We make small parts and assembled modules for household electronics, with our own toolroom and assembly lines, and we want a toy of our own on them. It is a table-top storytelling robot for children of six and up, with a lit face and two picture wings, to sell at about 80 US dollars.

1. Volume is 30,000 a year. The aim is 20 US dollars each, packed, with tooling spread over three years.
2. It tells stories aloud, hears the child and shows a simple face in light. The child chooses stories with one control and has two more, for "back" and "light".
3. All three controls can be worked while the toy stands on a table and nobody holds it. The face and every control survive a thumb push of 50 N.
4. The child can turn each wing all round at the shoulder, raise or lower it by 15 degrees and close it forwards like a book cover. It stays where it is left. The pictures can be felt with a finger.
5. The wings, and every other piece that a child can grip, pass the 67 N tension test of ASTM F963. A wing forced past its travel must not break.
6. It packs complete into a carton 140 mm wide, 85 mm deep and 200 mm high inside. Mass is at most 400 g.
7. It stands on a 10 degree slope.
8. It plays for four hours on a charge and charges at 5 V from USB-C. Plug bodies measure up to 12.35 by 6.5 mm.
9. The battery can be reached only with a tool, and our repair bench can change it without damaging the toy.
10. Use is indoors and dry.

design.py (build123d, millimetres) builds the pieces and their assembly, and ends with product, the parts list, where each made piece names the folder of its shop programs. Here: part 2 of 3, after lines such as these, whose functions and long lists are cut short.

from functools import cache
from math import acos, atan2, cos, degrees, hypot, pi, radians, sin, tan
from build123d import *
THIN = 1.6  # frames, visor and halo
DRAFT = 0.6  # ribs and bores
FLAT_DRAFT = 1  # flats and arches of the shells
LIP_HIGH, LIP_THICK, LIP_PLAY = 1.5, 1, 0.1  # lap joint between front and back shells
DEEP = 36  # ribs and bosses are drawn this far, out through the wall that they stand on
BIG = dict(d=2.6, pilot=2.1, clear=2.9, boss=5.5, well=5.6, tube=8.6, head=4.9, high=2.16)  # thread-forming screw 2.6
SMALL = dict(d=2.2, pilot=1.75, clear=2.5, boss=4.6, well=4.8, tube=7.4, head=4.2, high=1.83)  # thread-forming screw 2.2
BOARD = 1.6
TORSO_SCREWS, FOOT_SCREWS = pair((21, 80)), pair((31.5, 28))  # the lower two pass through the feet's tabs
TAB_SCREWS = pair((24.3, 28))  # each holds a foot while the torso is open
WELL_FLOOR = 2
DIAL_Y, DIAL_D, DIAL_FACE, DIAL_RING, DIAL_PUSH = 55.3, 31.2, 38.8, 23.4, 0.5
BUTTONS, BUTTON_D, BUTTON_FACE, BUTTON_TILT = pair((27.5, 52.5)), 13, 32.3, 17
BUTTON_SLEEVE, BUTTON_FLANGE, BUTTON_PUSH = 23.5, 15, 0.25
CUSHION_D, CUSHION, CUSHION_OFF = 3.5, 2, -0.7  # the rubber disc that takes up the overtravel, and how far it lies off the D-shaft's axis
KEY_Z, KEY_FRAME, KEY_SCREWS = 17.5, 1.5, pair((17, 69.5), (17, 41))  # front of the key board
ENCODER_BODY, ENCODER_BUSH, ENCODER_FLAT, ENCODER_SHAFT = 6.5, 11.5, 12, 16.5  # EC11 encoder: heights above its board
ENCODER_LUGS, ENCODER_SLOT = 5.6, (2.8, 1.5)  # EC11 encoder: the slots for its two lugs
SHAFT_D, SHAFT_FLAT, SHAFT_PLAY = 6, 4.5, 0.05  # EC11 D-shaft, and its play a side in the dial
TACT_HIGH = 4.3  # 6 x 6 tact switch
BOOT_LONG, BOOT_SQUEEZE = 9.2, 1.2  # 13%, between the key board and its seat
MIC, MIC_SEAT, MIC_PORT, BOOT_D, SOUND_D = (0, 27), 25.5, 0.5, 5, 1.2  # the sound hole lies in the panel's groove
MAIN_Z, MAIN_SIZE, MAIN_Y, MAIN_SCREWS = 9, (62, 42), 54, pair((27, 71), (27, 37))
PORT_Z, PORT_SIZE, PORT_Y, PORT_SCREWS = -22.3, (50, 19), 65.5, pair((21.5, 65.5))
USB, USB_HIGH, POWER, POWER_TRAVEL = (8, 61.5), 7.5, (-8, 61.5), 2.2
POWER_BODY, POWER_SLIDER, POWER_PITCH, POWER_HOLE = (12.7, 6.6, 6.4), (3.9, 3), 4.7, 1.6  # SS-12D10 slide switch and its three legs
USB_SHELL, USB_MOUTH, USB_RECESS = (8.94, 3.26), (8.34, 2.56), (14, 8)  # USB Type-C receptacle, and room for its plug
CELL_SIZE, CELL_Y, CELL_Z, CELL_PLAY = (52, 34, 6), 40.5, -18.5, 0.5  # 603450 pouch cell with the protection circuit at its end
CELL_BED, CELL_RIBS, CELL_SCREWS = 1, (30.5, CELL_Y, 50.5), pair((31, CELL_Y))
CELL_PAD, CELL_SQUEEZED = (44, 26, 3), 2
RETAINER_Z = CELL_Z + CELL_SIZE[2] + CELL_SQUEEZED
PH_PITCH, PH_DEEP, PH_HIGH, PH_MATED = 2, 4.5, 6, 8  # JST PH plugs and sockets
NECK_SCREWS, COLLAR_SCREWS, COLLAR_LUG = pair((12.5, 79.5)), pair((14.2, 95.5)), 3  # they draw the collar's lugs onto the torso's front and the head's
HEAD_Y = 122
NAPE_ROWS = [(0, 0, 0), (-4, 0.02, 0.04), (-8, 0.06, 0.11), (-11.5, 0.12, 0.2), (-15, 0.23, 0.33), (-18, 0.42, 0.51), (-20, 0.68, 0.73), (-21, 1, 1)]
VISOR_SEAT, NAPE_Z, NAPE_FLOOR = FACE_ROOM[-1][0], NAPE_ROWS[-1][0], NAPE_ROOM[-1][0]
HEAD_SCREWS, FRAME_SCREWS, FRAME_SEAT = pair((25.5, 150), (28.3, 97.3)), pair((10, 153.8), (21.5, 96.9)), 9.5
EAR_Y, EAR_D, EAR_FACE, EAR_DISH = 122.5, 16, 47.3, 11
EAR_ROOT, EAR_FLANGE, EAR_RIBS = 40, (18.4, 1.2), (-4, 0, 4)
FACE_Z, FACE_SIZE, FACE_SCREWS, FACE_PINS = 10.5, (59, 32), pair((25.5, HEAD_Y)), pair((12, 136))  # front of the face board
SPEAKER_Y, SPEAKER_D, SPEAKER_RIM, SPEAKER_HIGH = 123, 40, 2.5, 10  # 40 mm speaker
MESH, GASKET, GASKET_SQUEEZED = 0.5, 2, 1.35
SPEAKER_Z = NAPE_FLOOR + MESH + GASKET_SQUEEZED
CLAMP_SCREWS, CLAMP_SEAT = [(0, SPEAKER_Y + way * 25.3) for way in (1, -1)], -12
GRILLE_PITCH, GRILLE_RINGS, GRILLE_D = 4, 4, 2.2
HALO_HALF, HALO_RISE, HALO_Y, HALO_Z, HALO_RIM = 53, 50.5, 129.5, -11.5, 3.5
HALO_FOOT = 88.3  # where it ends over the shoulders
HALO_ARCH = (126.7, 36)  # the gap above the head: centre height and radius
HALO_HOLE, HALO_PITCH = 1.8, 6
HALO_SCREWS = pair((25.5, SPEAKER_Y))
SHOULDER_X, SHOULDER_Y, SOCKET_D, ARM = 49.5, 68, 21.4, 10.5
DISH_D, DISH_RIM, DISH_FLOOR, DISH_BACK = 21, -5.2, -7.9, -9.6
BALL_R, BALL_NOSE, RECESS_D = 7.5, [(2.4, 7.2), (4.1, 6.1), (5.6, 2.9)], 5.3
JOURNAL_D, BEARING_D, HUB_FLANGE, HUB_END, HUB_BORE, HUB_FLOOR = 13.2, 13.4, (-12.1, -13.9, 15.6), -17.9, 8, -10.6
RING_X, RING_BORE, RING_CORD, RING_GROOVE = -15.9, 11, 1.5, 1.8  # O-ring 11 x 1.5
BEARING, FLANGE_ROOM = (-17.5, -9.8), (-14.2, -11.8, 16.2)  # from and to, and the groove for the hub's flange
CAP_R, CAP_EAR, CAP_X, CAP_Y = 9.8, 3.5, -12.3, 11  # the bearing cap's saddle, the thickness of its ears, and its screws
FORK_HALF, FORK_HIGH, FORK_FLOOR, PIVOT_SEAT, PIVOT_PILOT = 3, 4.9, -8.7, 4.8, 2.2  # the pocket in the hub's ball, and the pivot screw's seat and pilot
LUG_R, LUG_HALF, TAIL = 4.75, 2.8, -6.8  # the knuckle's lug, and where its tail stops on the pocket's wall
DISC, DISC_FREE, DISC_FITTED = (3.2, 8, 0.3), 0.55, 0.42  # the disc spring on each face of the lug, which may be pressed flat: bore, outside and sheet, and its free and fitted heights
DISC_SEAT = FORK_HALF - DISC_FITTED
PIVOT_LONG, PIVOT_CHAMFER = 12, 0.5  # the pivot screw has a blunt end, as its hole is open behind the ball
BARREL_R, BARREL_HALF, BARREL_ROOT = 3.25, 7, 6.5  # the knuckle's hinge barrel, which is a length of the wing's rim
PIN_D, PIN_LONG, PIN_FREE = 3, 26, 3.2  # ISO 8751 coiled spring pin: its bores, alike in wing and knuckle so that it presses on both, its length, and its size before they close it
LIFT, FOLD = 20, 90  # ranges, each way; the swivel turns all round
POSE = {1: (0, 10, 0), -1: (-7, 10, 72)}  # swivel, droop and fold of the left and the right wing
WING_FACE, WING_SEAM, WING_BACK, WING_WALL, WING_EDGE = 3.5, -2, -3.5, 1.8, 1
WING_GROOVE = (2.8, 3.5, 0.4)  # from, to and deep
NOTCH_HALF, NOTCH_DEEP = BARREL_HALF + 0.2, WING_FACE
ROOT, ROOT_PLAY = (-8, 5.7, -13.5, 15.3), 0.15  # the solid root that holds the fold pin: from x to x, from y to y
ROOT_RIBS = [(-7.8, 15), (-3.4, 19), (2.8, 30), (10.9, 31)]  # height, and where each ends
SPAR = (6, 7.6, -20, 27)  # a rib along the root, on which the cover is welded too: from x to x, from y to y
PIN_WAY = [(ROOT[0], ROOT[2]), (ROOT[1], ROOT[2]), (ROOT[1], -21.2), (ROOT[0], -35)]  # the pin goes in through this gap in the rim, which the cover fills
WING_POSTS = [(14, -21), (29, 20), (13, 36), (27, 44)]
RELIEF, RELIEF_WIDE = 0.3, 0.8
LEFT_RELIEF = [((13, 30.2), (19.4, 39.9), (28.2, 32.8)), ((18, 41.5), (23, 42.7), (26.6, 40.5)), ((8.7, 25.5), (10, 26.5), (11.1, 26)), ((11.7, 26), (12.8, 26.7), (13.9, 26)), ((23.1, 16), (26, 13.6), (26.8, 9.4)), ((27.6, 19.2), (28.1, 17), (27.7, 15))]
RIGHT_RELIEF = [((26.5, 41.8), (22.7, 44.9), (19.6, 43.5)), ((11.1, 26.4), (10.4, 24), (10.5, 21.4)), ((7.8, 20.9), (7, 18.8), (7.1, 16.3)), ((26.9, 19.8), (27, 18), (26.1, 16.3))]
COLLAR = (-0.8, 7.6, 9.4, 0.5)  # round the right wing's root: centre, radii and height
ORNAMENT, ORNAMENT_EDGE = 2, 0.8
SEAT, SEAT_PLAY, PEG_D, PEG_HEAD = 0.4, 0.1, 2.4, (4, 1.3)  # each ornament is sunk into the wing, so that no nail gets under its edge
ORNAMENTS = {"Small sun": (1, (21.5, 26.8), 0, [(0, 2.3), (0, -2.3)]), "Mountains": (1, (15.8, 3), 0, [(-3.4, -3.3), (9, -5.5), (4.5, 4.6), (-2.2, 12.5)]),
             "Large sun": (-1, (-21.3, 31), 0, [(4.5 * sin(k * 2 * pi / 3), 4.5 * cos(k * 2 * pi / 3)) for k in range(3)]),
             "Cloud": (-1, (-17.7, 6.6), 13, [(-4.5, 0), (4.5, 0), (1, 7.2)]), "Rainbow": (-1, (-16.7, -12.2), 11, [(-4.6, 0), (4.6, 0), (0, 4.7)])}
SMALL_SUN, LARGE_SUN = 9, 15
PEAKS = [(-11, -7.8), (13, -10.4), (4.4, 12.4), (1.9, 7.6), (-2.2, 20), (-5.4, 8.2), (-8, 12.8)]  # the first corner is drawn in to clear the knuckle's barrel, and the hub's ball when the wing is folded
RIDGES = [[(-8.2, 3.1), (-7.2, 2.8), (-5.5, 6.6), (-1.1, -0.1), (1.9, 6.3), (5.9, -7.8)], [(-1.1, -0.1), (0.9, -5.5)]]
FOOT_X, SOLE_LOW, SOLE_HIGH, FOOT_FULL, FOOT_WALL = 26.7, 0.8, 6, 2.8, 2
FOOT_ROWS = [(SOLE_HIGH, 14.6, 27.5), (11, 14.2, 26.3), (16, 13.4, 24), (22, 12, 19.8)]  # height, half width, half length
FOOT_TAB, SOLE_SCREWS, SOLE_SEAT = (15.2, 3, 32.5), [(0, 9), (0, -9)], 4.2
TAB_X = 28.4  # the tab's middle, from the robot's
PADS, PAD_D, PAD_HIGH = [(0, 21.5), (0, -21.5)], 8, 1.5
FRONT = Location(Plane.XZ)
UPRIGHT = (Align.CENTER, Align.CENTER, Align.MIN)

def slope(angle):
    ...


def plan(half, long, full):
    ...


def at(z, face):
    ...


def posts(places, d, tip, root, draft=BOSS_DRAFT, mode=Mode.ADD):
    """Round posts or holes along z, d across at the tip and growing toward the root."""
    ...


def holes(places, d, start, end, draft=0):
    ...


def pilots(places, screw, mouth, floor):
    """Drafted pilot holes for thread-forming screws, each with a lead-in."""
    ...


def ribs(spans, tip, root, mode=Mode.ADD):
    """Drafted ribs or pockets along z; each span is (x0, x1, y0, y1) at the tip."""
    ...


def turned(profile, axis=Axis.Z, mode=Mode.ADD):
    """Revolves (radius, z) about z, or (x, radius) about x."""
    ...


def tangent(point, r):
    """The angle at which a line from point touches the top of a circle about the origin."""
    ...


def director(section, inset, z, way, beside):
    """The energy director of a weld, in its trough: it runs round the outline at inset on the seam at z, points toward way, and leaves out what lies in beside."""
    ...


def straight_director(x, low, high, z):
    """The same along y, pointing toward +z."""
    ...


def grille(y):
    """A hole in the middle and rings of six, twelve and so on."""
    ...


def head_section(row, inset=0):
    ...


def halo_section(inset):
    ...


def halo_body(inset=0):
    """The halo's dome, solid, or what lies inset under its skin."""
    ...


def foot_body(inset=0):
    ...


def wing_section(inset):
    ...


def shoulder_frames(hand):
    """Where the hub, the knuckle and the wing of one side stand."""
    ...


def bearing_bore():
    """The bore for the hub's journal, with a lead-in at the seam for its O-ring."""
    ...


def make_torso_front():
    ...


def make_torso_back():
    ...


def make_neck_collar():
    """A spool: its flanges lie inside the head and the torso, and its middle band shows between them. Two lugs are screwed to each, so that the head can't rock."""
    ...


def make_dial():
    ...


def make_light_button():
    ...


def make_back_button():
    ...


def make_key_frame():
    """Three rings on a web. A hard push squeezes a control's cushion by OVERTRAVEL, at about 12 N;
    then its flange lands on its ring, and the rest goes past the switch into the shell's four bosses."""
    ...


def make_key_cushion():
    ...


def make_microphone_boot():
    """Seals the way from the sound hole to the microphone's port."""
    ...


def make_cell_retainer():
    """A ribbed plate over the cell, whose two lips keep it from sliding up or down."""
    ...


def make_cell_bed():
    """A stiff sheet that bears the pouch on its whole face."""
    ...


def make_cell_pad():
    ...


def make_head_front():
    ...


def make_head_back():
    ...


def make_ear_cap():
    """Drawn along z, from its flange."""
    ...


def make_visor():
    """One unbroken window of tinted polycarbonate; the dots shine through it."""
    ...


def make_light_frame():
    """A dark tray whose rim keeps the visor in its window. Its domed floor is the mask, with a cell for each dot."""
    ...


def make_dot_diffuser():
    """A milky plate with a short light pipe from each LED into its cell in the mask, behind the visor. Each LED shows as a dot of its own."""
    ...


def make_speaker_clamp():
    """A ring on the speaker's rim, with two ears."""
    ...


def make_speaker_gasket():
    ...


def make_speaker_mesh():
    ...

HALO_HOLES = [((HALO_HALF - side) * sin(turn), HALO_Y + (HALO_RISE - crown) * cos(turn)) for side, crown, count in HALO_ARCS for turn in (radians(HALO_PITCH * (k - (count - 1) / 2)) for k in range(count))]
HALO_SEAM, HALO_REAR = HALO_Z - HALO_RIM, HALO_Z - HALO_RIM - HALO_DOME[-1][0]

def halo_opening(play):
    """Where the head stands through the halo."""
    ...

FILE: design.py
@cache
def make_halo(welded=True):
    with BuildPart() as halo:
        loft([at(HALO_SEAM, halo_section(0)), at(HALO_Z, halo_section(0.1))], ruled=True)
        fillet(halo.faces().sort_by(Axis.Z)[-1].edges(), 1)
        with BuildSketch(Plane.XY.offset(HALO_SEAM)):  # a lip locates the dome
            add(halo_section(2.45))
            split(bisect_by=Plane.XZ.offset(12 - HEAD_Y), keep=Keep.BOTTOM)
        extrude(amount=1, dir=(0, 0, -1))
        loft([at(HALO_SEAM - 1, halo_section(3.45)), at(HALO_Z - THIN, halo_section(3.55))], ruled=True, mode=Mode.SUBTRACT)
        extrude(at(HALO_SEAM, halo_opening(0.25)), HALO_RIM, dir=(0, 0, 1), mode=Mode.SUBTRACT)
        split(bisect_by=Plane((0, HALO_FOOT, HALO_SEAM), z_dir=(0, -1, slope(FLAT_DRAFT))), keep=Keep.BOTTOM)
        holes(HALO_HOLES, HALO_HOLE, HALO_SEAM, HALO_Z)
        if not welded:
            director(halo_section, 1.2, HALO_SEAM, -1, Pos(0, HALO_FOOT - 7, HALO_SEAM) * Box(2 * HALO_HALF, 20, 4, mode=Mode.PRIVATE))
    return halo.part


@cache
def make_halo_mesh():
    """Black cloth behind the halo's holes, glued along its margin only."""
    with BuildPart() as mesh:
        with BuildSketch():
            add(halo_section(3.7))
            add(head_section(NAPE_ROWS[3], -0.4), mode=Mode.SUBTRACT)
            with Locations((0, HALO_ARCH[0])):
                Circle(HALO_ARCH[1] + 0.2, mode=Mode.SUBTRACT)
            split(bisect_by=Plane.XZ.offset(12 - HEAD_Y), keep=Keep.BOTTOM)
        extrude(amount=MESH, dir=(0, 0, 1))
    return mesh.part


def halo_wells(grown=0):
    with BuildPart() as wells:
        posts(HALO_SCREWS, SMALL["well"] + grown, NAPE_Z - THIN + grown / 2, HALO_REAR - 1)
    return wells.part


@cache
def make_halo_back():
    """The dome over the speaker."""
    with BuildPart() as room:
        add(halo_body(THIN + 0.2))
        posts(HALO_SCREWS, SMALL["tube"], NAPE_Z, HALO_REAR, mode=Mode.SUBTRACT)
    with BuildPart() as dome:
        add(halo_body())
        add(room.part, mode=Mode.SUBTRACT)
        add(halo_wells(), mode=Mode.SUBTRACT)
        holes(HALO_SCREWS, SMALL["clear"], NAPE_Z, HALO_REAR)
        holes(grille(SPEAKER_Y), GRILLE_D, HALO_REAR - 1, HALO_REAR + 3)
    return dome.part


# ---------------------------------------------------------------- shoulders

def fork_wall(x):
    """Half the height of the pocket in the hub's ball."""
    return FORK_HIGH + x * slope(DRAFT)


def fork_pocket(x=0, angle=DRAFT):
    """The room for the knuckle's lug, which opens by angle from x outward. Its walls are the stops of the wing hinge."""
    bend = (fork_wall(0) - (LUG_R + 0.1) / cos(radians(LIFT))) / slope(LIFT)
    half = [(FORK_FLOOR, fork_wall(FORK_FLOOR)), (bend, fork_wall(bend)), (bend + BALL_R, fork_wall(bend) + BALL_R * slope(LIFT))]
    with BuildPart() as pocket:
        with BuildSketch():
            Polygon(*[(x, -y) for x, y in half], *half[::-1], align=None)
        extrude(amount=FORK_HALF + 1, both=True)
        for side in (1, -1):
            split(bisect_by=Plane((x, 0, side * FORK_HALF), z_dir=(-slope(angle), 0, side)), keep=Keep.BOTTOM)
    return pocket.part


@cache
def make_shoulder_hub():
    """Journal, dish and forked ball in one piece."""
    r, journal, (outer, inner, flange), groove = DISH_D / 2, JOURNAL_D / 2, HUB_FLANGE, RING_GROOVE / 2
    with BuildPart() as hub:
        with BuildSketch():
            with BuildLine():
                Spline((0, BALL_R), *BALL_NOSE, tangents=((1, -0.02), (0.3, -1)))
                Polyline((0, BALL_R), (DISH_FLOOR, BALL_R + 0.1), (DISH_FLOOR, r - 1.7), (DISH_RIM, r - 1.2), (DISH_RIM, r - 0.1), (DISH_BACK + 0.3, r), (DISH_BACK, journal),
                         (outer, journal), (outer - 0.05, flange / 2), (inner + 0.05, flange / 2), (inner, journal),
                         (RING_X + groove + 0.05, journal), (RING_X + groove, RING_BORE / 2), (RING_X - groove, RING_BORE / 2), (RING_X - groove - 0.05, journal), (HUB_END + 0.3, journal), (HUB_END, journal - 0.3),
                         (HUB_END, HUB_BORE / 2 + 0.1), (HUB_FLOOR, HUB_BORE / 2), (HUB_FLOOR, 0), (BALL_NOSE[-1][0], 0), BALL_NOSE[-1])
            make_face()
        revolve(axis=Axis.X)
        add(fork_pocket(), mode=Mode.SUBTRACT)
        add(fork_pocket(3.6, 15), mode=Mode.SUBTRACT)  # the lead-in that presses the spring washers down
        holes([(0, 0)], RECESS_D, PIVOT_SEAT, BALL_R + 1, 1)
        holes([(0, 0)], BIG["d"] + 0.1, 0, PIVOT_SEAT)
        holes([(0, 0)], PIVOT_PILOT, -BALL_R - 1, 0)
        holes([(0, 0)], PIVOT_PILOT, -FORK_HALF - 0.3, -FORK_HALF + 0.05, 35)
    return hub.part


@cache
def make_bearing_cap():
    """The rear half of a shoulder's bearing."""
    (start, end), (inner, outer, across_flange) = BEARING, FLANGE_ROOM
    screws = [(CAP_X, CAP_Y), (CAP_X, -CAP_Y)]
    with BuildPart() as cap:
        with BuildSketch(Plane.YZ.offset(start)):
            Circle(CAP_R)
            Rectangle(2 * CAP_Y + BIG["tube"], 2 * CAP_EAR)
        extrude(amount=end - start)
        with BuildSketch():
            with Locations(((start + end) / 2, 0)):
                RectangleRounded(end - start, 2 * CAP_Y + BIG["boss"], BIG["boss"] / 2)
        extrude(amount=-CAP_R - 1, taper=DRAFT, mode=Mode.INTERSECT)
        add(bearing_bore(), mode=Mode.SUBTRACT)
        turned([(inner - 0.1, 0), (inner, across_flange / 2), (outer, across_flange / 2), (outer + 0.1, 0)], Axis.X, Mode.SUBTRACT)
        holes(screws, BIG["well"], -CAP_EAR, -CAP_R, 1)
        holes(screws, BIG["clear"], -CAP_EAR, 0)
    return cap.part


def pin_bore(d, low, high, lead_in):
    """The bore for the fold pin along y, which it enters at low."""
    with BuildPart() as bore:
        with BuildSketch():
            Polygon((0, low), (d / 2 + lead_in, low), (d / 2, low + 2 * lead_in), (d / 2, high), (0, high), align=None)
        revolve(axis=Axis.Y)
    return bore.part


@cache
def make_knuckle():
    """A flat lug that swings in the hub's ball, and a hinge barrel that lies flush in the wing's rim. The wing's fold stops on the barrel's flanks."""
    tail = tuple(Vector(TAIL, fork_wall(TAIL)).rotate(Axis.Z, LIFT))[:2]
    with BuildPart() as barrel:
        with BuildSketch(Plane.XZ) as section:
            with BuildLine():
                nose = CenterArc((ARM, 0), BARREL_R, 0, tangent((BARREL_ROOT - ARM, WING_FACE), BARREL_R))
                Polyline(nose @ 1, (BARREL_ROOT, WING_FACE), (BARREL_ROOT - 0.05, 0), nose @ 0)
            make_face()
            fillet(section.vertices().sort_by(Axis.Y)[-1], 0.5)
            mirror(about=Plane.XZ)
        extrude(amount=BARREL_HALF + 1, both=True)
        for up in (1, -1):
            for side in (1, -1):
                split(bisect_by=Plane((0, up * BARREL_HALF, 0), z_dir=(0, up, side * slope(DRAFT))), keep=Keep.BOTTOM)
    with BuildPart() as knuckle:
        with BuildSketch():
            with BuildLine():
                eye = CenterArc((0, 0), LUG_R, 90, tangent(tail, LUG_R) - 90)
                Polyline(eye @ 1, tail, (tail[0], 0), (BARREL_ROOT + 1, 0), (BARREL_ROOT + 1, LUG_R), eye @ 0)
            make_face()
            mirror(about=Plane.XZ)
        extrude(amount=LUG_HALF, both=True, taper=DRAFT)
        add(barrel.part)
        add(Pos(ARM, 0) * wing_groove(), mode=Mode.SUBTRACT)
        add(Pos(ARM, 0) * pin_bore(PIN_D, -BARREL_HALF, BARREL_HALF + 1, 0.3), mode=Mode.SUBTRACT)
        for side in (1, -1):  # the two spring washers lie captive in the lug's faces
            holes([(0, 0)], DISC[1] + 0.2, side * DISC_SEAT, side * FORK_HALF)
        holes([(0, 0)], BIG["d"] + 0.15, -FORK_HALF, FORK_HALF)
    return knuckle.part


# ---------------------------------------------------------------- wings

WING_FLOOR = WING_FACE - WING_WALL


def ornament_place(name):
    hand, place, turn, pegs = ORNAMENTS[name]
    return Pos(*place, WING_FACE - SEAT) * Rot(0, 0, turn)


@cache
def ornament_outline(name):
    with BuildSketch() as outline:
        if name == "Mountains":
            Polygon(*PEAKS, align=None)
            for points, radius in ((PEAKS[:2], 1.8), (PEAKS[2::2], 1.3)):
                fillet([outline.vertices().sort_by_distance((*point, 0))[0] for point in points], radius)
        elif name == "Cloud":
            with Locations((-5.6, 0), (5.6, 0)):
                Circle(4.1)
            with Locations((0, -1)):
                Rectangle(11.2, 6.2)
            with Locations((1, 5.4)):
                Circle(4.8)
        elif name == "Rainbow":
            with BuildLine():
                bow = CenterArc((0, 0), 4.7, 0, 180)
                Line(bow @ 0, bow @ 0 - Vector(0, 1))
                Line(bow @ 1, bow @ 1 - Vector(0, 1))
                offset(amount=2.7)
            make_face()
        else:
            Circle((SMALL_SUN if name == "Small sun" else LARGE_SUN) / 2)
    return outline.sketch


@cache
def wing_groove():
    start, end, deep = WING_GROOVE
    with BuildPart() as groove:
        with BuildSketch(Plane.XY.offset(WING_FACE - deep)):
            add(wing_section(start))
            add(wing_section(end), mode=Mode.SUBTRACT)
        extrude(amount=1, dir=(0, 0, 1))
    return groove.part


@cache
def wing_blank():
    """A whole wing, solid."""
    with BuildPart() as blank:
        loft([at(WING_SEAM, wing_section(0)), at(WING_FACE, wing_section(0.12))], ruled=True)
        fillet(blank.faces().sort_by(Axis.Z)[-1].edges(), WING_EDGE)
        extrude(at(WING_BACK, wing_section(0)), WING_SEAM - WING_BACK, dir=(0, 0, 1))
        fillet(blank.faces().sort_by(Axis.Z)[0].edges(), WING_EDGE)
    return blank.part


def wing_notch():
    """The gap in the rim that the knuckle's barrel fills. Its floor is the stop of the fold, both ways."""
    with BuildPart() as notch:
        for side in (1, -1):
            ribs([(ROOT[0] - 1, NOTCH_DEEP - WING_FACE * slope(DRAFT), -NOTCH_HALF, NOTCH_HALF)], 0, side * (WING_FACE + 1))
    return notch.part


def pin_way(play=0):
    with BuildPart() as way:
        with BuildSketch(Plane.XY.offset(WING_SEAM)):
            Polygon(*PIN_WAY[::-1], align=None)
            offset(amount=-play, kind=Kind.INTERSECTION)
        extrude(amount=WING_FLOOR - WING_SEAM - play, taper=DRAFT)
    return way.part


def wing_face(hand, relief):
    with BuildPart() as room:
        loft([at(WING_SEAM, wing_section(WING_WALL)), at(WING_FLOOR, wing_section(WING_WALL + 0.08))], ruled=True)
        add(pin_way())
        with Locations((0, 0, WING_SEAM - 2)):
            Box(4 * DEEP, 4 * DEEP, 2, align=UPRIGHT)
        # the root keeps the wing's whole thickness and is one with the spar over its whole length; four ribs tie them to the face
        ribs([ROOT], WING_BACK - 0.5, WING_FLOOR + 0.5, Mode.SUBTRACT)
        ribs([(ROOT[1] - 1, end, y - 0.55, y + 0.55) for y, end in ROOT_RIBS], WING_SEAM + ROOT_PLAY, WING_FLOOR + 0.5, Mode.SUBTRACT)
        ribs([SPAR, (ROOT[1] - 1, SPAR[1] - 0.5, ROOT[2] + 0.1, ROOT[3] - 0.1)], WING_SEAM, WING_FLOOR + 0.5, Mode.SUBTRACT)
    with BuildPart() as wing:
        add(wing_blank())
        add(wing_groove(), mode=Mode.SUBTRACT)
        with BuildSketch(Plane.XY.offset(WING_FACE)):
            for points in relief:
                SlotArc(Edge.make_three_point_arc(*points), RELIEF_WIDE)
        extrude(amount=RELIEF, dir=(0, 0, 1))
        if hand < 0:
            x, inner, outer, high = COLLAR
            with BuildSketch(Plane.XY.offset(WING_FACE - 0.5)):
                with Locations((x, 0)):
                    Circle(outer)
                    Circle(inner, mode=Mode.SUBTRACT)
                add(wing_section(WING_EDGE + 0.3), mode=Mode.INTERSECT)
            extrude(amount=high + 0.5, dir=(0, 0, 1))
        add(room.part, mode=Mode.SUBTRACT)
        add(wing_notch(), mode=Mode.SUBTRACT)
        add(pin_bore(PIN_D, ROOT[2] - 0.1, PIN_LONG / 2 + 0.3, 0.15), mode=Mode.SUBTRACT)
        if hand < 0:
            mirror(about=Plane.YZ, mode=Mode.REPLACE)
        for name, (side, _, _, pegs) in ORNAMENTS.items():
            if side == hand:
                with BuildSketch(Plane(ornament_place(name))):
                    add(ornament_outline(name))
                    offset(amount=SEAT_PLAY)
                extrude(amount=SEAT + RELIEF, dir=(0, 0, 1), mode=Mode.SUBTRACT)
                holes([tuple((ornament_place(name) * Pos(peg)).position)[:2] for peg in pegs], PEG_D + 0.25, WING_FLOOR - 0.5, WING_FACE + 1)
    return wing.part


@cache
def make_left_wing():
    return wing_face(1, LEFT_RELIEF)


@cache
def make_right_wing():
    return wing_face(-1, RIGHT_RELIEF)


def wing_back(hand, welded):
    """The cover that is welded onto the wing's rim and spar. The fold pin doesn't bear on it; its plug only shuts the pin's way."""
    x0, x1, y0, y1 = ROOT
    with BuildPart() as behind_plug:
        loft([at(WING_SEAM, wing_section(WING_WALL + 0.4)), at(WING_FACE, wing_section(WING_WALL + 0.25))], ruled=True)
        ribs([(x0, PIN_D - 0.5, y0 - 1.5, y0)], WING_FLOOR, WING_SEAM - 0.5, Mode.SUBTRACT)  # under the pin's end
    with BuildPart() as plug:
        add(wing_blank())
        add(pin_way(ROOT_PLAY), mode=Mode.INTERSECT)
        add(behind_plug.part, mode=Mode.SUBTRACT)
    with BuildPart() as cover:
        add(wing_blank())
        split(bisect_by=Plane.XY.offset(WING_SEAM), keep=Keep.BOTTOM)
        with BuildSketch(Plane.XY.offset(WING_SEAM)):
            add(wing_section(WING_WALL + LIP_PLAY))
            add(wing_section(WING_WALL + LIP_PLAY + LIP_THICK), mode=Mode.SUBTRACT)
        extrude(amount=LIP_HIGH, dir=(0, 0, 1))
        if not welded:
            director(wing_section, WING_WALL / 2, WING_SEAM, 1, Pos(0, 0, -1) * pin_way(-0.5))
            straight_director((SPAR[0] + SPAR[1]) / 2, SPAR[2] + 0.5, SPAR[3] - 0.5, WING_SEAM)
        with Locations(((x0 + x1) / 2, (y0 + y1) / 2)):
            Box(x1 - x0 + 2 * ROOT_PLAY, y1 - y0 + 2 * ROOT_PLAY, 4 * WING_FACE, mode=Mode.SUBTRACT)
        add(plug.part)
        posts(WING_POSTS, 2, WING_FLOOR - ROOT_PLAY, WING_SEAM, 2)
        if hand < 0:
            mirror(about=Plane.YZ, mode=Mode.REPLACE)
    return cover.part


@cache
def make_left_wing_back(welded=True):
    return wing_back(1, welded)


@cache
def make_right_wing_back(welded=True):
    return wing_back(-1, welded)


def ornament(name, staked, lines=()):
    """A raised shape on pegs, whose ends are melted over inside the wing; before that they are longer by as much as the heads hold."""
    pegs, (head_d, head_high), wall = ORNAMENTS[name][3], PEG_HEAD, WING_WALL - SEAT
    with BuildPart() as piece:
        extrude(ornament_outline(name), SEAT + ORNAMENT, dir=(0, 0, 1))
        fillet(piece.faces().sort_by(Axis.Z)[-1].edges(), ORNAMENT_EDGE)
        for line in lines:
            with BuildSketch(Plane.XY.offset(SEAT + ORNAMENT - RELIEF)):
                for a, b in zip(line, line[1:]):
                    SlotCenterPoint((Vector(a) + Vector(b)) / 2, b, 0.6)
            extrude(amount=1, mode=Mode.SUBTRACT)
        posts(pegs, PEG_D, -wall - (0 if staked else head_high * (head_d / PEG_D) ** 2), 0, DRAFT)
        if staked:
            posts(pegs, head_d, -wall - head_high, -wall, 0)
    return piece.part


@cache
def make_small_sun(staked=True):
    return ornament("Small sun", staked)


@cache
def make_large_sun(staked=True):
    return ornament("Large sun", staked)


@cache
def make_cloud(staked=True):
    return ornament("Cloud", staked)


@cache
def make_rainbow(staked=True):
    return ornament("Rainbow", staked)


@cache
def make_mountains(staked=True):
    return ornament("Mountains", staked, RIDGES)


# ---------------------------------------------------------------- feet

TAB_EYES = [(x - FOOT_X, 0, y) for x, y in (TAB_SCREWS[0], FOOT_SCREWS[0])]


@cache
def make_foot():
    wide, thick, top = FOOT_TAB
    with BuildPart() as fittings:  # bosses for the sole, on two parallel ribs
        posts(SOLE_SCREWS, BIG["boss"], SOLE_HIGH, top)
        ribs([(-20, 20, y - 0.5, y + 0.5) for x, y in SOLE_SCREWS], SOLE_HIGH + 3, top)
        pilots(SOLE_SCREWS, BIG, SOLE_HIGH, top)
    with BuildPart() as room:
        add(foot_body(FOOT_WALL))
        add(fittings.part, mode=Mode.SUBTRACT)
    with BuildPart() as seam:  # the fine line down its outer side
        ribs([(FOOT_ROWS[-1][1] - 1, 20, -0.15, 0.15)], SOLE_HIGH - 1, FOOT_ROWS[-1][0])
        add(foot_body(0.3), mode=Mode.SUBTRACT)
    with BuildPart() as foot:
        add(foot_body())
        # the tab that keys it into the torso, with eyes for its own screw and the closing screw
        ribs([(TAB_X - FOOT_X - wide / 2, TAB_X - FOOT_X + wide / 2, 0.05 - thick / 2, thick / 2 - 0.05)], top, FOOT_ROWS[2][0])
        chamfer(foot.edges().group_by(Axis.Z)[-1], 0.6)
        add(seam.part, mode=Mode.SUBTRACT)
        add(room.part, mode=Mode.SUBTRACT)
        with Locations(*TAB_EYES):
            Cylinder(BIG["clear"] / 2, 2 * thick, rotation=(90, 0, 0), mode=Mode.SUBTRACT)
    return foot.part


def sole_wells(grown=0):
    with BuildPart() as wells:
        posts(SOLE_SCREWS, BIG["well"] + grown, SOLE_SEAT + grown / 2, SOLE_LOW - 1)
    return wells.part


@cache
def make_sole():
    _, half, long = FOOT_ROWS[0]
    section = lambda z, inset: at(z, plan(half - inset, long - inset, FOOT_FULL))
    with BuildPart() as sole:
        loft([section(SOLE_LOW, 0), section(SOLE_HIGH, -0.25)], ruled=True)
        fillet(sole.faces().sort_by(Axis.Z)[0].edges(), 1.5)
        loft([section(SOLE_HIGH, FOOT_WALL + 0.1), section(SOLE_HIGH + LIP_HIGH, FOOT_WALL + 0.4)], ruled=True)  # locates in the foot
        loft([section(SOLE_LOW + FOOT_WALL, FOOT_WALL + 1.4), section(SOLE_HIGH + 2, FOOT_WALL + 1.3)], ruled=True, mode=Mode.SUBTRACT)
        posts(SOLE_SCREWS, BIG["tube"], SOLE_HIGH, SOLE_LOW + 1)
        add(sole_wells(), mode=Mode.SUBTRACT)
        holes(SOLE_SCREWS, BIG["clear"], SOLE_LOW, SOLE_HIGH)
        holes(PADS, PAD_D + 0.4, PAD_HIGH, 0)
    return sole.part



# Each board is drawn about its own origin with its underside at z = 0: where it stands, and the holes that hold it.
BOARDS = {"Main board": (Pos(0, MAIN_Y, MAIN_Z) * Rot(0, 180, 0), [(MAIN_SCREWS, BIG["clear"])]),
          "Port board": (Pos(0, PORT_Y, PORT_Z + BOARD) * Rot(0, 180, 0), [(PORT_SCREWS, SMALL["clear"])]),
          "Key board": (Pos(0, DIAL_Y, KEY_Z - BOARD), [(KEY_SCREWS, BIG["clear"])]),
          "Face board": (Pos(0, HEAD_Y, FACE_Z - BOARD), [(FACE_SCREWS, SMALL["clear"]), (FACE_PINS, 1.8)])}
KEY_OUTLINE = [(14, 18.5), (14, 31), (22, 37), (22, 47.5), (33, 47.5), (33, 57.3), (22, 57.3), (22, 74)]  # its left half
# Each socket: its board, its ways, its place as seen from the front, its turn, and whether it looks forward (1) or back (-1).
SOCKETS = {"cell": ("Port board", 3, (-11, 71), 0, 1), "port": ("Port board", 4, (11, 71), 0, 1), "power": ("Main board", 4, (25.5, 48), 90, -1),
           "speaker": ("Main board", 2, (25.5, 60), 90, -1), "head": ("Main board", 6, (-25.5, 54), 90, -1), "face": ("Face board", 6, (0, 110), 0, -1),
           "chest": ("Main board", 10, (0, 37.5), 0, -1), "keys": ("Key board", 10, (0, 22), 0, -1)}


def on_board(name, place):
    """A place as seen from the front, in the board's own coordinates."""
    return tuple((BOARDS[name][0].inverse() * Pos(place)).position)[:2]


def board_outline(name):
    if name == "Key board":
        half = [on_board(name, corner) for corner in KEY_OUTLINE]
    else:
        wide, high = {"Main board": MAIN_SIZE, "Port board": PORT_SIZE, "Face board": FACE_SIZE}[name]
        cut = 3.5 if name == "Face board" else 1.5
        half = [(wide / 2 - cut, -high / 2), (wide / 2, cut - high / 2), (wide / 2, high / 2 - cut), (wide / 2 - cut, high / 2)]
    with BuildSketch() as outline:
        Polygon(*half, *[(-x, y) for x, y in half[::-1]], align=None)
        fillet(outline.vertices(), 1)
    return outline.face()


def bare_board(name, ports=()):
    with BuildPart() as board:
        extrude(board_outline(name), BOARD, dir=(0, 0, 1))
        for places, d in [*BOARDS[name][1], *ports]:
            holes([on_board(name, place) for place in places], d, 0, BOARD)
    return board.part


def make_main_board():
    return bare_board("Main board")


def make_port_board():
    return bare_board("Port board", [([(POWER[0] + k * POWER_PITCH, POWER[1]) for k in (-1, 0, 1)], POWER_HOLE)])


def make_key_board():
    with BuildPart() as board:
        add(bare_board("Key board", [([MIC], MIC_PORT)]))
        with BuildSketch():
            with Locations((0, ENCODER_LUGS), (0, -ENCODER_LUGS)):
                SlotOverall(*ENCODER_SLOT)
        extrude(amount=BOARD, mode=Mode.SUBTRACT)
    return board.part


def make_face_board():
    return bare_board("Face board")


def socket_place(name):
    board, _, place, turn, way = SOCKETS[name]
    z = (BOARDS[board][0] * Pos(0, 0, BOARD / 2)).position.Z + way * BOARD / 2
    return Pos(*place, z) * Rot(0, 90 - 90 * way, 0) * Rot(0, 0, turn)


# ---------------------------------------------------------------- bought parts

def pan_screw(d, long, head, high, point):
    with BuildPart() as screw:
        turned([(0, -long), (d / 2 - point * 0.5, -long), (d / 2, point - long), (d / 2, 0), (head / 2, 0), (head / 2, high * 0.55), (head / 3, high), (0, high)])
        with Locations((0, 0, high)):
            for turn in (0, 90):
                Box(head * 0.5, 0.55, high * 1.2, rotation=(0, 0, turn), mode=Mode.SUBTRACT)
    return screw.part


@cache
def make_tapping_screw(d, long):
    screw = BIG if d == BIG["d"] else SMALL
    return pan_screw(d, long, screw["head"], screw["high"], 0.8 * d)


def make_pivot_screw():
    return pan_screw(BIG["d"], PIVOT_LONG, BIG["head"], BIG["high"], PIVOT_CHAMFER)


def make_spring_washer():
    """A disc spring, pressed down to its fitted height and standing on its rim."""
    bore, outside, thick = DISC
    with BuildPart() as washer:
        turned([(outside / 2, 0), (outside / 2, thick), (bore / 2, DISC_FITTED), (bore / 2, DISC_FITTED - thick)])
    return washer.part


def make_o_ring(bore, cord):
    with BuildPart() as ring:
        Torus((bore + cord) / 2, cord / 2)
    return ring.part


def make_fold_pin():
    with BuildPart() as pin:
        Cylinder(PIN_FREE / 2, PIN_LONG, align=UPRIGHT)
        chamfer(pin.edges().filter_by(GeomType.CIRCLE), 0.25)
        holes([(0, 0)], PIN_FREE - 0.8, 0, PIN_LONG)
    return pin.part


def make_grip_pad():
    with BuildPart() as pad:
        turned([(0, 0), (PAD_D / 2, 0), (PAD_D / 2, -PAD_HIGH / 2), (PAD_D / 2 - 0.6, -PAD_HIGH), (0, -PAD_HIGH)])
    return pad.part


def make_speaker():
    """Its cone looks toward -z."""
    r = SPEAKER_D / 2
    with BuildPart() as speaker:
        turned([(0, 1.5), (6, 3), (r - 3, 1), (r - 3, 0), (r, 0), (r, SPEAKER_RIM), (r - 2.8, SPEAKER_RIM), (11, 5.5), (10, 5.5), (10, SPEAKER_HIGH), (0, SPEAKER_HIGH)])
        with Locations((0, -13.5, SPEAKER_RIM)):  # terminal strip
            Box(11, 3, 3, align=UPRIGHT)
    return speaker.part


def make_cell():
    with BuildPart() as cell:
        Box(*CELL_SIZE, align=UPRIGHT)
        fillet(cell.edges().filter_by(Axis.X), 1.5)
    return cell.part


def make_encoder():
    with BuildPart() as body:
        Box(12, 12, ENCODER_BODY, align=UPRIGHT)
        Cylinder(3.5, ENCODER_BUSH, align=UPRIGHT)
        holes([(0, 0)], SHAFT_D + 0.06, ENCODER_BODY - 2 - DIAL_PUSH, ENCODER_BUSH)
    return body.part


def make_encoder_shaft():
    with BuildPart() as shaft:
        posts([(0, 0)], SHAFT_D, ENCODER_BODY - 2, ENCODER_SHAFT, 0)
        with Locations((0, SHAFT_FLAT, ENCODER_FLAT)):
            Box(SHAFT_D, SHAFT_D, 10, align=UPRIGHT, mode=Mode.SUBTRACT)
    return shaft.part


def make_tact_switch():
    with BuildPart() as body:
        Box(6, 6, 3.5, align=UPRIGHT)
        holes([(0, 0)], 3.6, 2 - BUTTON_PUSH, 3.5)
    return body.part


def make_tact_plunger():
    with BuildPart() as plunger:
        posts([(0, 0)], 3.5, 2, TACT_HIGH, 0)
    return plunger.part


def make_power_switch():
    with BuildPart() as body:
        Box(*POWER_BODY, align=UPRIGHT)
        with Locations((0, 0, 2.4)):
            Box(POWER_SLIDER[0] + POWER_TRAVEL, POWER_SLIDER[1] + 0.1, 4, align=UPRIGHT, mode=Mode.SUBTRACT)
    return body.part


def make_power_slider():
    with BuildPart() as slider:
        with Locations((0, 0, 2.45)):
            Box(*POWER_SLIDER, 8, align=UPRIGHT)
    return slider.part


def make_usb_socket():
    with BuildPart() as socket:
        with BuildSketch():
            SlotOverall(*USB_SHELL)
        extrude(amount=USB_HIGH)
        with BuildSketch(Plane.XY.offset(USB_HIGH)):
            SlotOverall(*USB_MOUTH)
        extrude(amount=-6.2, mode=Mode.SUBTRACT)
        Box(6.69, 0.7, USB_HIGH - 1.7, align=UPRIGHT)
    return socket.part


def ph_body(ways, mode, tight=0):
    """The part of a JST PH plug that enters its socket, with its key."""
    with Locations((0, 0, 1.5)):
        Box(PH_PITCH * ways + 0.7 + tight, 3.3 + tight, PH_HIGH - 1.5, align=UPRIGHT, mode=mode)
    with Locations((0, PH_DEEP / 2 - 0.5, 1.5)):
        Box(PH_PITCH * (ways - 1) - 1, 1, PH_HIGH - 1.5, align=UPRIGHT, mode=mode)

@cache
def make_socket(ways):
    with BuildPart() as socket:
        Box(PH_PITCH * ways + 1.9, PH_DEEP, PH_HIGH, align=UPRIGHT)
        ph_body(ways, Mode.SUBTRACT)
    return socket.part


@cache
def make_plug(ways):
    with BuildPart() as plug:
        ph_body(ways, Mode.ADD, 0.06)
        with Locations((0, 0, PH_HIGH)):
            Box(PH_PITCH * ways + 1.8, PH_DEEP, PH_MATED - PH_HIGH, align=UPRIGHT)
    return plug.part


if __name__ == "__main__":
    (left_hub, left_knuckle, left_wing), (right_hub, right_knuckle, right_wing) = shoulder_frames(1), shoulder_frames(-1)
    hubs, knuckles, wings = (left_hub, right_hub), (left_knuckle, right_knuckle), (left_wing, right_wing)
    feet = [Pos(hand * FOOT_X, 0) * Rot(0, 0, 90 - 90 * hand) for hand in (1, -1)]
    left_button, right_button = FRONT * Pos(BUTTONS[0]), FRONT * Pos(BUTTONS[1]) * Rot(0, 0, 180)
    dial, power = FRONT * Pos(0, DIAL_Y), FRONT * Pos(*POWER, PORT_Z) * Rot(0, 180, 0)
    from_behind = lambda places, z: [FRONT * Pos(x, y, z) * Rot(180, 0, 0) for x, y in places]
    from_front = lambda places, z: [FRONT * Pos(x, y, z) for x, y in places]
    with_ways = lambda ways: [FRONT * socket_place(name) for name in SOCKETS if SOCKETS[name][1] == ways]
    caps = [FRONT * Pos(hand * SHOULDER_X, SHOULDER_Y) * Rot(0, 0, 90 - 90 * hand) for hand in (1, -1)]
    cushions = [dial * Pos(0, CUSHION_OFF, KEY_Z + ENCODER_SHAFT), *from_front(BUTTONS, KEY_Z + TACT_HIGH)]
    pivot_screw, spring_washer, swivel_ring, fold_pin, grip_pad = make_pivot_screw(), make_spring_washer(), make_o_ring(RING_BORE, RING_CORD), make_fold_pin(), make_grip_pad()
    tact_switch, tact_plunger = make_tact_switch(), make_tact_plunger()

    assembly = Compound(children=[
        FRONT * make_torso_front(),  # Torso front-1
        FRONT * make_torso_back(),  # Torso back-1
        FRONT * make_neck_collar(),  # Neck collar-1
        dial * make_dial(),  # Dial-1
        left_button * make_back_button(),  # Back button-1
        right_button * make_light_button(),  # Light button-1
        FRONT * make_key_frame(),  # Key frame-1
        FRONT * Pos(*MIC, KEY_Z - BOOT_SQUEEZE / 2) * make_microphone_boot(),  # Microphone boot-1
        FRONT * BOARDS["Key board"][0] * make_key_board(),  # Key board-1
        dial * Pos(0, 0, KEY_Z) * make_encoder(),  # Encoder-1
        dial * Pos(0, 0, KEY_Z) * make_encoder_shaft(),  # Encoder shaft-1
        *[place * tact_switch for place in from_front(BUTTONS, KEY_Z)],  # Tact switch
        *[place * tact_plunger for place in from_front(BUTTONS, KEY_Z)],  # Tact plunger
        *[place * make_key_cushion() for place in cushions],  # Key cushion
        FRONT * BOARDS["Main board"][0] * make_main_board(),  # Main board-1
        FRONT * BOARDS["Port board"][0] * make_port_board(),  # Port board-1
        FRONT * Pos(*USB, PORT_Z) * Rot(0, 180, 0) * make_usb_socket(),  # USB socket-1
        power * make_power_switch(),  # Power switch-1
        power * Pos(-POWER_TRAVEL / 2, 0) * make_power_slider(),  # Power slider-1
        FRONT * Pos(0, CELL_Y, CELL_Z - CELL_BED) * make_cell_bed(),  # Cell bed-1
        FRONT * Pos(0, CELL_Y, CELL_Z) * make_cell(),  # Cell-1
        FRONT * Pos(0, CELL_Y, RETAINER_Z - CELL_PAD[2]) * make_cell_pad(),  # Cell pad-1
        FRONT * make_cell_retainer(),  # Cell retainer-1
        FRONT * make_head_front(),  # Head front-1
        FRONT * make_head_back(),  # Head back-1
        *[FRONT * Pos(hand * EAR_ROOT, EAR_Y) * Rot(0, hand * 90, 0) * make_ear_cap() for hand in (1, -1)],  # Ear cap
        FRONT * make_visor(),  # Visor-1
        FRONT * make_light_frame(),  # Light frame-1
        FRONT * make_dot_diffuser(),  # Dot diffuser-1
        FRONT * BOARDS["Face board"][0] * make_face_board(),  # Face board-1
        FRONT * Pos(0, SPEAKER_Y, NAPE_FLOOR) * make_speaker_mesh(),  # Speaker mesh-1
        FRONT * Pos(0, SPEAKER_Y, NAPE_FLOOR + MESH) * make_speaker_gasket(),  # Speaker gasket-1
        FRONT * Pos(0, SPEAKER_Y, SPEAKER_Z) * make_speaker(),  # Speaker-1
        FRONT * make_speaker_clamp(),  # Speaker clamp-1
        FRONT * make_halo(),  # Halo-1
        FRONT * Pos(0, 0, HALO_Z - THIN - MESH) * make_halo_mesh(),  # Halo mesh-1
        FRONT * make_halo_back(),  # Halo back-1
        *[hub * make_shoulder_hub() for hub in hubs],  # Shoulder hub
        *[hub * Pos(RING_X, 0) * Rot(0, 90, 0) * swivel_ring for hub in hubs],  # Swivel ring
        *[cap * make_bearing_cap() for cap in caps],  # Bearing cap
        *[hub * Pos(0, 0, PIVOT_SEAT) * pivot_screw for hub in hubs],  # Pivot screw
        *[knuckle * make_knuckle() for knuckle in knuckles],  # Knuckle
        *[knuckle * Rot(turn, 0, 0) * Pos(0, 0, DISC_SEAT) * spring_washer for knuckle in knuckles for turn in (0, 180)],  # Spring washer
        *[wing * Pos(0, PIN_LONG / 2) * Rot(90, 0, 0) * fold_pin for wing in wings],  # Fold pin
        left_wing * make_left_wing(),  # Left wing-1
        left_wing * make_left_wing_back(),  # Left wing back-1
        left_wing * ornament_place("Small sun") * make_small_sun(),  # Small sun-1
        left_wing * ornament_place("Mountains") * make_mountains(),  # Mountains-1
        right_wing * make_right_wing(),  # Right wing-1
        right_wing * make_right_wing_back(),  # Right wing back-1
        right_wing * ornament_place("Large sun") * make_large_sun(),  # Large sun-1
        right_wing * ornament_place("Cloud") * make_cloud(),  # Cloud-1
        right_wing * ornament_place("Rainbow") * make_rainbow(),  # Rainbow-1
        *[foot * make_foot() for foot in feet],  # Foot
        *[foot * make_sole() for foot in feet],  # Sole
        *[foot * Pos(*pad, PAD_HIGH) * grip_pad for foot in feet for pad in PADS],  # Grip pad
        *[foot * Pos(*place, SOLE_SEAT) * Rot(180, 0, 0) * make_tapping_screw(2.6, 8) for foot in feet for place in SOLE_SCREWS],  # Sole screw
        *[place * make_tapping_screw(2.6, 12) for place in from_behind(TORSO_SCREWS, -WELL_FLOOR) + from_behind(FOOT_SCREWS, -FOOT_TAB[1] / 2 - WELL_FLOOR)],  # Torso screw
        *[cap * Pos(CAP_X, y, -CAP_EAR) * Rot(180, 0, 0) * make_tapping_screw(2.6, 12) for cap in caps for y in (CAP_Y, -CAP_Y)],  # Cap screw
        *[place * make_tapping_screw(2.6, 8) for place in from_behind(TAB_SCREWS, -FOOT_TAB[1] / 2)],  # Foot screw
        *[place * make_tapping_screw(2.6, 10) for place in from_behind(NECK_SCREWS, -COLLAR_LUG)],  # Neck screw
        *[place * make_tapping_screw(2.2, 8) for place in from_behind(COLLAR_SCREWS, -COLLAR_LUG)],  # Collar screw
        *[place * make_tapping_screw(2.6, 10) for place in from_behind(KEY_SCREWS, KEY_Z - BOARD)],  # Key board screw
        *[place * make_tapping_screw(2.6, 8) for place in from_behind(MAIN_SCREWS, MAIN_Z - BOARD)],  # Main board screw
        *[place * make_tapping_screw(2.6, 8) for place in from_front(CELL_SCREWS, RETAINER_Z + THIN)],  # Retainer screw
        *[place * make_tapping_screw(2.2, 6.5) for place in from_front(PORT_SCREWS, PORT_Z + BOARD)],  # Port board screw
        *[place * make_tapping_screw(2.2, 6.5) for place in from_behind(FACE_SCREWS, FACE_Z - BOARD)],  # Face board screw
        *[place * make_tapping_screw(2.2, 6.5) for place in from_behind(FRAME_SCREWS, FRAME_SEAT - THIN)],  # Frame screw
        *[place * make_tapping_screw(2.2, 6.5) for place in from_front(CLAMP_SCREWS, CLAMP_SEAT + THIN)],  # Clamp screw
        *[place * make_tapping_screw(2.2, 6.5) for place in from_behind(HALO_SCREWS, NAPE_Z - THIN)],  # Halo screw
        *[place * make_tapping_screw(2.2, 8) for place in from_behind(HEAD_SCREWS, -THIN)],  # Head screw
        *[place * make_socket(2) for place in with_ways(2)],  # Speaker socket
        *[place * make_plug(2) for place in with_ways(2)],  # Speaker plug
        *[place * make_socket(3) for place in with_ways(3)],  # Cell socket
        *[place * make_plug(3) for place in with_ways(3)],  # Cell plug
        *[place * make_socket(4) for place in with_ways(4)],  # Power socket
        *[place * make_plug(4) for place in with_ways(4)],  # Power plug
        *[place * make_socket(6) for place in with_ways(6)],  # Face socket
        *[place * make_plug(6) for place in with_ways(6)],  # Face plug
        *[place * make_socket(10) for place in with_ways(10)],  # Key socket
        *[place * make_plug(10) for place in with_ways(10)],  # Key plug
    ])

    CREAM, LILAC, BLUE, YELLOW, BLACK = "#f3ecdf plastic", "#a98fdc plastic", "#1446b4 plastic", "#f7c619 plastic", "black plastic"
    UP, DOWN, FORE, AFT = [0, 0, 1], [0, 0, -1], [0, -1, 0], [0, 1, 0]
    LEADS = {"Speaker": 2, "Cell": 3, "Power": 4, "Face": 6, "Key": 10}
    SIDES = (("left", 1, 1), ("right", -1, 2))

    def made(material, finish, *names, **more):
        return {name: {"folder": name.lower().replace(" ", "_"), "material": material, "finish": finish, **more} for name in names}

    def bought(what, *names, **more):
        return {name: {"bought": what, **more} for name in names}

    def copies(name, *numbers):
        return [f"{name}-{k}" for k in numbers]

    def point(place, *local):
        return [round(v, 3) for v in (place * Pos(*local)).position]

    def way(place, *local):
        return [round(v, 6) for v in (place * Pos(*local)).position - place.position]

    def put(names, start=None, travel=40):
        names = [names] if isinstance(names, str) else names
        return {"put": names, "from": start, "travel": travel} if start else {"put": names}

    def lead(d, colours, row, *stations):
        """Cores side by side through (place, heading), as seen from the front. They start in a row along row, and fan out to the plugs' pitch at both ends."""
        row, cores = Vector(row), [{"d": d, "finish": f"{colour} rubber", "through": []} for colour in colours]
        for k, (place, heading) in enumerate(stations):
            heading, pitch = Vector(heading).normalized(), PH_PITCH if k in (0, len(stations) - 1) else d + 0.15
            row = (row - heading * row.dot(heading)).normalized()
            for n, core in enumerate(cores):
                core["through"].append(["body", point(FRONT, *(Vector(place) + row * pitch * (n - (len(cores) - 1) / 2))), way(FRONT, *heading)])
        return cores

    def plug(name, leaving):
        top = socket_place(name) * Pos(0, 0, PH_MATED)
        return tuple(top.position), (0, 0, SOCKETS[name][4] * (1 if leaving else -1))

    def shoulder_joints(side, hand, k):
        hub, knuckle, wing = shoulder_frames(hand)
        swivel, droop, fold = POSE[hand]
        return [{"name": f"{side} swivel", "type": "hinge", "on": "body", "moves": f"{side} hub", "at": point(hub, 0, 0, 0), "axis": [1, 0, 0], "holds_by": [f"Swivel ring-{k}", "Torso front-1"]},
                {"name": f"{side} lift", "type": "hinge", "on": f"{side} hub", "moves": f"{side} knuckle", "at": point(hub, 0, 0, 0), "axis": way(hub, 0, 0, hand),
                 "range": [droop - LIFT, droop + LIFT], "holds_by": [f"Spring washer-{2 * k}", f"Shoulder hub-{k}"]},
                {"name": f"{side} fold", "type": "hinge", "on": f"{side} knuckle", "moves": f"{side} wing", "at": point(wing, 0, 0, 0), "axis": way(wing, 0, -hand, 0),
                 "range": [-FOLD - fold, FOLD - fold], "holds_by": [f"Fold pin-{k}", f"Knuckle-{k}"]}]

    def shoulder_stops(side, hand, k):
        swivel, lift, fold = shoulder_joints(side, hand, k)
        return [*[{"joint": lift["name"], "at": end, "between": [f"Knuckle-{k}", f"Shoulder hub-{k}"]} for end in lift["range"]],
                *[{"joint": fold["name"], "at": end, "between": [f"{side.title()} wing-1", f"Knuckle-{k}"]} for end in fold["range"]]]

    def ornaments_of(hand):
        return [f"{name}-1" for name in ORNAMENTS if ORNAMENTS[name][0] == hand]

    def arm_steps(side, hand, k):
        hub, knuckle, wing = shoulder_frames(hand)
        return [{"group": f"{side} hub", "steps": [put(f"Shoulder hub-{k}"), put(f"Swivel ring-{k}", way(hub, -1, 0, 0), 10)]},
                {"group": f"{side} arm", "steps": [put(f"{side.title()} wing-1"), put(ornaments_of(hand), way(wing, 0, 0, 1), 15), put(f"Knuckle-{k}", way(wing, -hand, 0, 0), 20),
                                                   put(f"Fold pin-{k}", way(wing, 0, -1, 0), 45), put(f"{side.title()} wing back-1", way(wing, 0, 0, -1), 25),
                                                   # the disc springs go in after the weld; a dab of silicone grease under each rim keeps them in their seats until the fork is on
                                                   put(f"Spring washer-{2 * k - 1}", way(hub, 0, 0, 1), 10), put(f"Spring washer-{2 * k}", way(hub, 0, 0, -1), 10),
                                                   put(f"@{side} hub", way(hub, -1, 0, 0), 25), put(f"Pivot screw-{k}", way(hub, 0, 0, 1), 20)]},
                {"group": f"{side} foot", "steps": [put(f"Foot-{k}"), put(f"Sole-{k}", DOWN, 15), put(copies("Sole screw", 2 * k - 1, 2 * k), DOWN, 15), put(copies("Grip pad", 2 * k - 1, 2 * k), DOWN, 10)]}]

    # A wing that is folded, raised and swung back comes to lie on the head or the halo, as a doll's arm does; there its joints slip.
    joints = [*[joint for side in SIDES for joint in shoulder_joints(*side)],
              {"name": "dial", "type": "turn-slide", "on": "body", "moves": "dial", "at": point(dial, 0, 0, KEY_Z), "axis": AFT, "range": [0, DIAL_PUSH]},
              {"name": "back button", "type": "slide", "on": "body", "moves": "back button", "at": point(left_button, 0, 0, KEY_Z), "axis": AFT, "range": [0, BUTTON_PUSH]},
              {"name": "light button", "type": "slide", "on": "body", "moves": "light button", "at": point(right_button, 0, 0, KEY_Z), "axis": AFT, "range": [0, BUTTON_PUSH]},
              {"name": "power", "type": "slide", "on": "body", "moves": "power slider", "at": point(power, 0, 0, 5), "axis": [-1, 0, 0], "range": [0, POWER_TRAVEL], "holds_by": ["Power slider-1", "Power switch-1"]}]

    product = {
        "name": "Storytelling toy robot",
        "yearly": 30000,
        "pieces": {
            **made("ABS", CREAM, "Torso front", "Torso back", "Neck collar", "Head front", "Head back", "Left wing", "Right wing", "Sole", "Key frame", "Cell retainer", "Speaker clamp", "Bearing cap"),
            **made("ABS", CREAM, "Left wing back", "Right wing back", set=True),
            **made("ABS", LILAC, "Dial", "Light button", "Halo back"),
            **made("ABS", LILAC, "Halo", "Mountains", "Cloud", "Rainbow", set=True),
            **made("ABS", YELLOW, "Small sun", "Large sun", set=True),
            **made("ABS", YELLOW, "Back button", "Ear cap"),
            **made("ABS", BLUE, "Foot"),
            **made("PA6-GF30", BLUE, "Shoulder hub"),
            **made("PA6-GF30", CREAM, "Knuckle"),
            **made("PC", "#0a1c5a clear", "Visor"),
            **made("ABS", "#040d30 plastic", "Light frame"),
            **made("PC", "#c4ecff plastic", "Dot diffuser"),
            **made("silicone", "black rubber", "Microphone boot"),
            **made("rubber EPDM", "black rubber", "Key cushion"),
            **made("PET", "white plastic", "Cell bed"),
            **made("foam", "black foam", "Cell pad", "Speaker gasket"),
            **made("fabric", "black fabric", "Speaker mesh", "Halo mesh"),
            **made("FR4", "green", *BOARDS),
            **bought("speaker 40 mm, 4 ohm 3 W", "Speaker", finish="blackened steel", grams=18),
            **bought("lithium polymer cell 603450, 3.7 V 1000 mAh, with protection circuit and NTC thermistor", "Cell", finish="aluminium", grams=20),
            **bought("rotary encoder EC11, 10 mm D-shaft, 20 detents, with push switch", "Encoder", finish="zinc steel", grams=3),
            **bought("rotary encoder EC11, 10 mm D-shaft, 20 detents, with push switch", "Encoder shaft", finish="aluminium", grams=1),
            **bought("tact switch 6 x 6 x 4.3, 1 N, 12 V 50 mA", "Tact switch", finish=BLACK, grams=0.25),
            **bought("tact switch 6 x 6 x 4.3, 1 N, 12 V 50 mA", "Tact plunger", finish=BLACK, grams=0.05),
            **bought("slide switch SS-12D10G4, 30 V 2 A, with detent", "Power switch", finish="zinc steel", grams=1),
            **bought("slide switch SS-12D10G4, 30 V 2 A, with detent", "Power slider", finish=BLACK, grams=0.2),
            **bought("USB-C socket, vertical, 5 V 3 A", "USB socket", finish="stainless steel", grams=0.8),
            **{f"{name} socket": {"bought": f"JST PH socket B{ways}B-PH-K, 2 A", "finish": "white plastic", "material": "PA6"} for name, ways in LEADS.items()},  # PA66, as are the plugs
            **{f"{name} plug": {"bought": f"JST PH plug PHR-{ways}, 2 A", "finish": "white plastic", "material": "PA6"} for name, ways in LEADS.items()},
            **bought("ORING 11x1.5", "Swivel ring"),
            **bought(f"disc spring washer to DIN 2093, 8 x 3.2 x 0.3, phosphated, {DISC_FREE} free, 81 N at {DISC_FITTED}", "Spring washer", finish="blackened steel", material="spring steel", flexible=True),
            **bought("coiled spring pin, ISO 8751, 3 x 26", "Fold pin", finish="steel", material="spring steel", flexible=True),
            **bought("FOOT 8x1.5", "Grip pad"),
            **bought("thread-forming screw for plastics 2.6 x 12, pan head, cross recess, blunt end", "Pivot screw", finish="blackened steel",
                     threads=[{"male": True, "d": BIG["d"], "pitch": -1.17, "from": [0, 0, 0], "to": [0, 0, -PIVOT_LONG]}]),
            **bought("TAPPING 2.6x12", "Torso screw", "Cap screw"),
            **bought("TAPPING 2.6x10", "Key board screw", "Neck screw"),
            **bought("TAPPING 2.6x8", "Sole screw", "Foot screw", "Main board screw", "Retainer screw"),
            **bought("TAPPING 2.2x8", "Head screw", "Collar screw"),
            **bought("TAPPING 2.2x6.5", "Port board screw", "Face board screw", "Frame screw", "Clamp screw", "Halo screw"),
        },
        "bodies": {
            "body": ["Torso front-1"],
            **{f"{side} hub": [f"Shoulder hub-{k}", f"Swivel ring-{k}", f"Pivot screw-{k}"] for side, hand, k in SIDES},
            **{f"{side} knuckle": [f"Knuckle-{k}", *copies("Spring washer", 2 * k - 1, 2 * k)] for side, hand, k in SIDES},
            **{f"{side} wing": [f"{side.title()} wing-1", f"{side.title()} wing back-1", f"Fold pin-{k}", *ornaments_of(hand)] for side, hand, k in SIDES},
            "dial": ["Dial-1", "Key cushion-1", "Encoder shaft-1"],
            "back button": ["Back button-1", "Key cushion-2", "Tact plunger-1"],
            "light button": ["Light button-1", "Key cushion-3", "Tact plunger-2"],
            "power slider": ["Power slider-1"],
        },
        "joins": [
            *[[name, f"{side.title()} wing-1", "stake"] for side, hand, k in SIDES for name in ornaments_of(hand)],
            # the welds are ultrasonic, and melt down the energy directors that the wings' backs and the halo are moulded with
            *[[f"{side.title()} wing back-1", f"{side.title()} wing-1", "weld"] for side, hand, k in SIDES], ["Halo-1", "Halo back-1", "weld"],
            *[[f"Fold pin-{k}", f"{side.title()} wing-1", "press"] for side, hand, k in SIDES],
            # pads, cushions and the cell's bed are self-adhesive; the speaker's cloth is only clamped, under the gasket
            ["Halo mesh-1", "Halo-1", "glue"], ["Cell pad-1", "Cell retainer-1", "glue"], ["Cell bed-1", "Torso back-1", "glue"], *[[f"Grip pad-{k}", f"Sole-{(k + 1) // 2}", "glue"] for k in (1, 2, 3, 4)],
            ["Key cushion-1", "Encoder shaft-1", "glue"], ["Dial-1", "Key cushion-1", "glue"], *[[f"Key cushion-{k + 1}", f"Tact plunger-{k}", "glue"] for k in (1, 2)],
            *[[name, "Key board-1", "solder"] for name in ("Encoder-1", "Tact switch-1", "Tact switch-2", "Key socket-2")],
            *[[name, "Main board-1", "solder"] for name in ("Speaker socket-1", "Power socket-2", "Face socket-1", "Key socket-1")],
            *[[name, "Port board-1", "solder"] for name in ("USB socket-1", "Power switch-1", "Cell socket-1", "Power socket-1")],
            ["Face socket-2", "Face board-1", "solder"],
            # a plug is held by its contacts and its friction catch, and pulls out by hand
            *[[f"{name} plug-{k + 1}", f"{name} socket-{k + 1}", "press"] for name, ways in LEADS.items() for k in range(len(with_ways(ways)))],
        ],
        "joints": joints,
        "drives": [],  # every joint is posed by hand
        "stops": [
            *[stop for side in SIDES for stop in shoulder_stops(*side)],
            {"joint": "dial.slide", "at": DIAL_PUSH, "between": ["Encoder shaft-1", "Encoder-1"]},
            *[{"joint": name, "at": BUTTON_PUSH, "between": [f"Tact plunger-{k}", f"Tact switch-{k}"]} for k, name in enumerate(("back button", "light button"), 1)],
            *[{"joint": "power", "at": end, "between": ["Power slider-1", "Power switch-1"]} for end in (0, POWER_TRAVEL)],
        ],
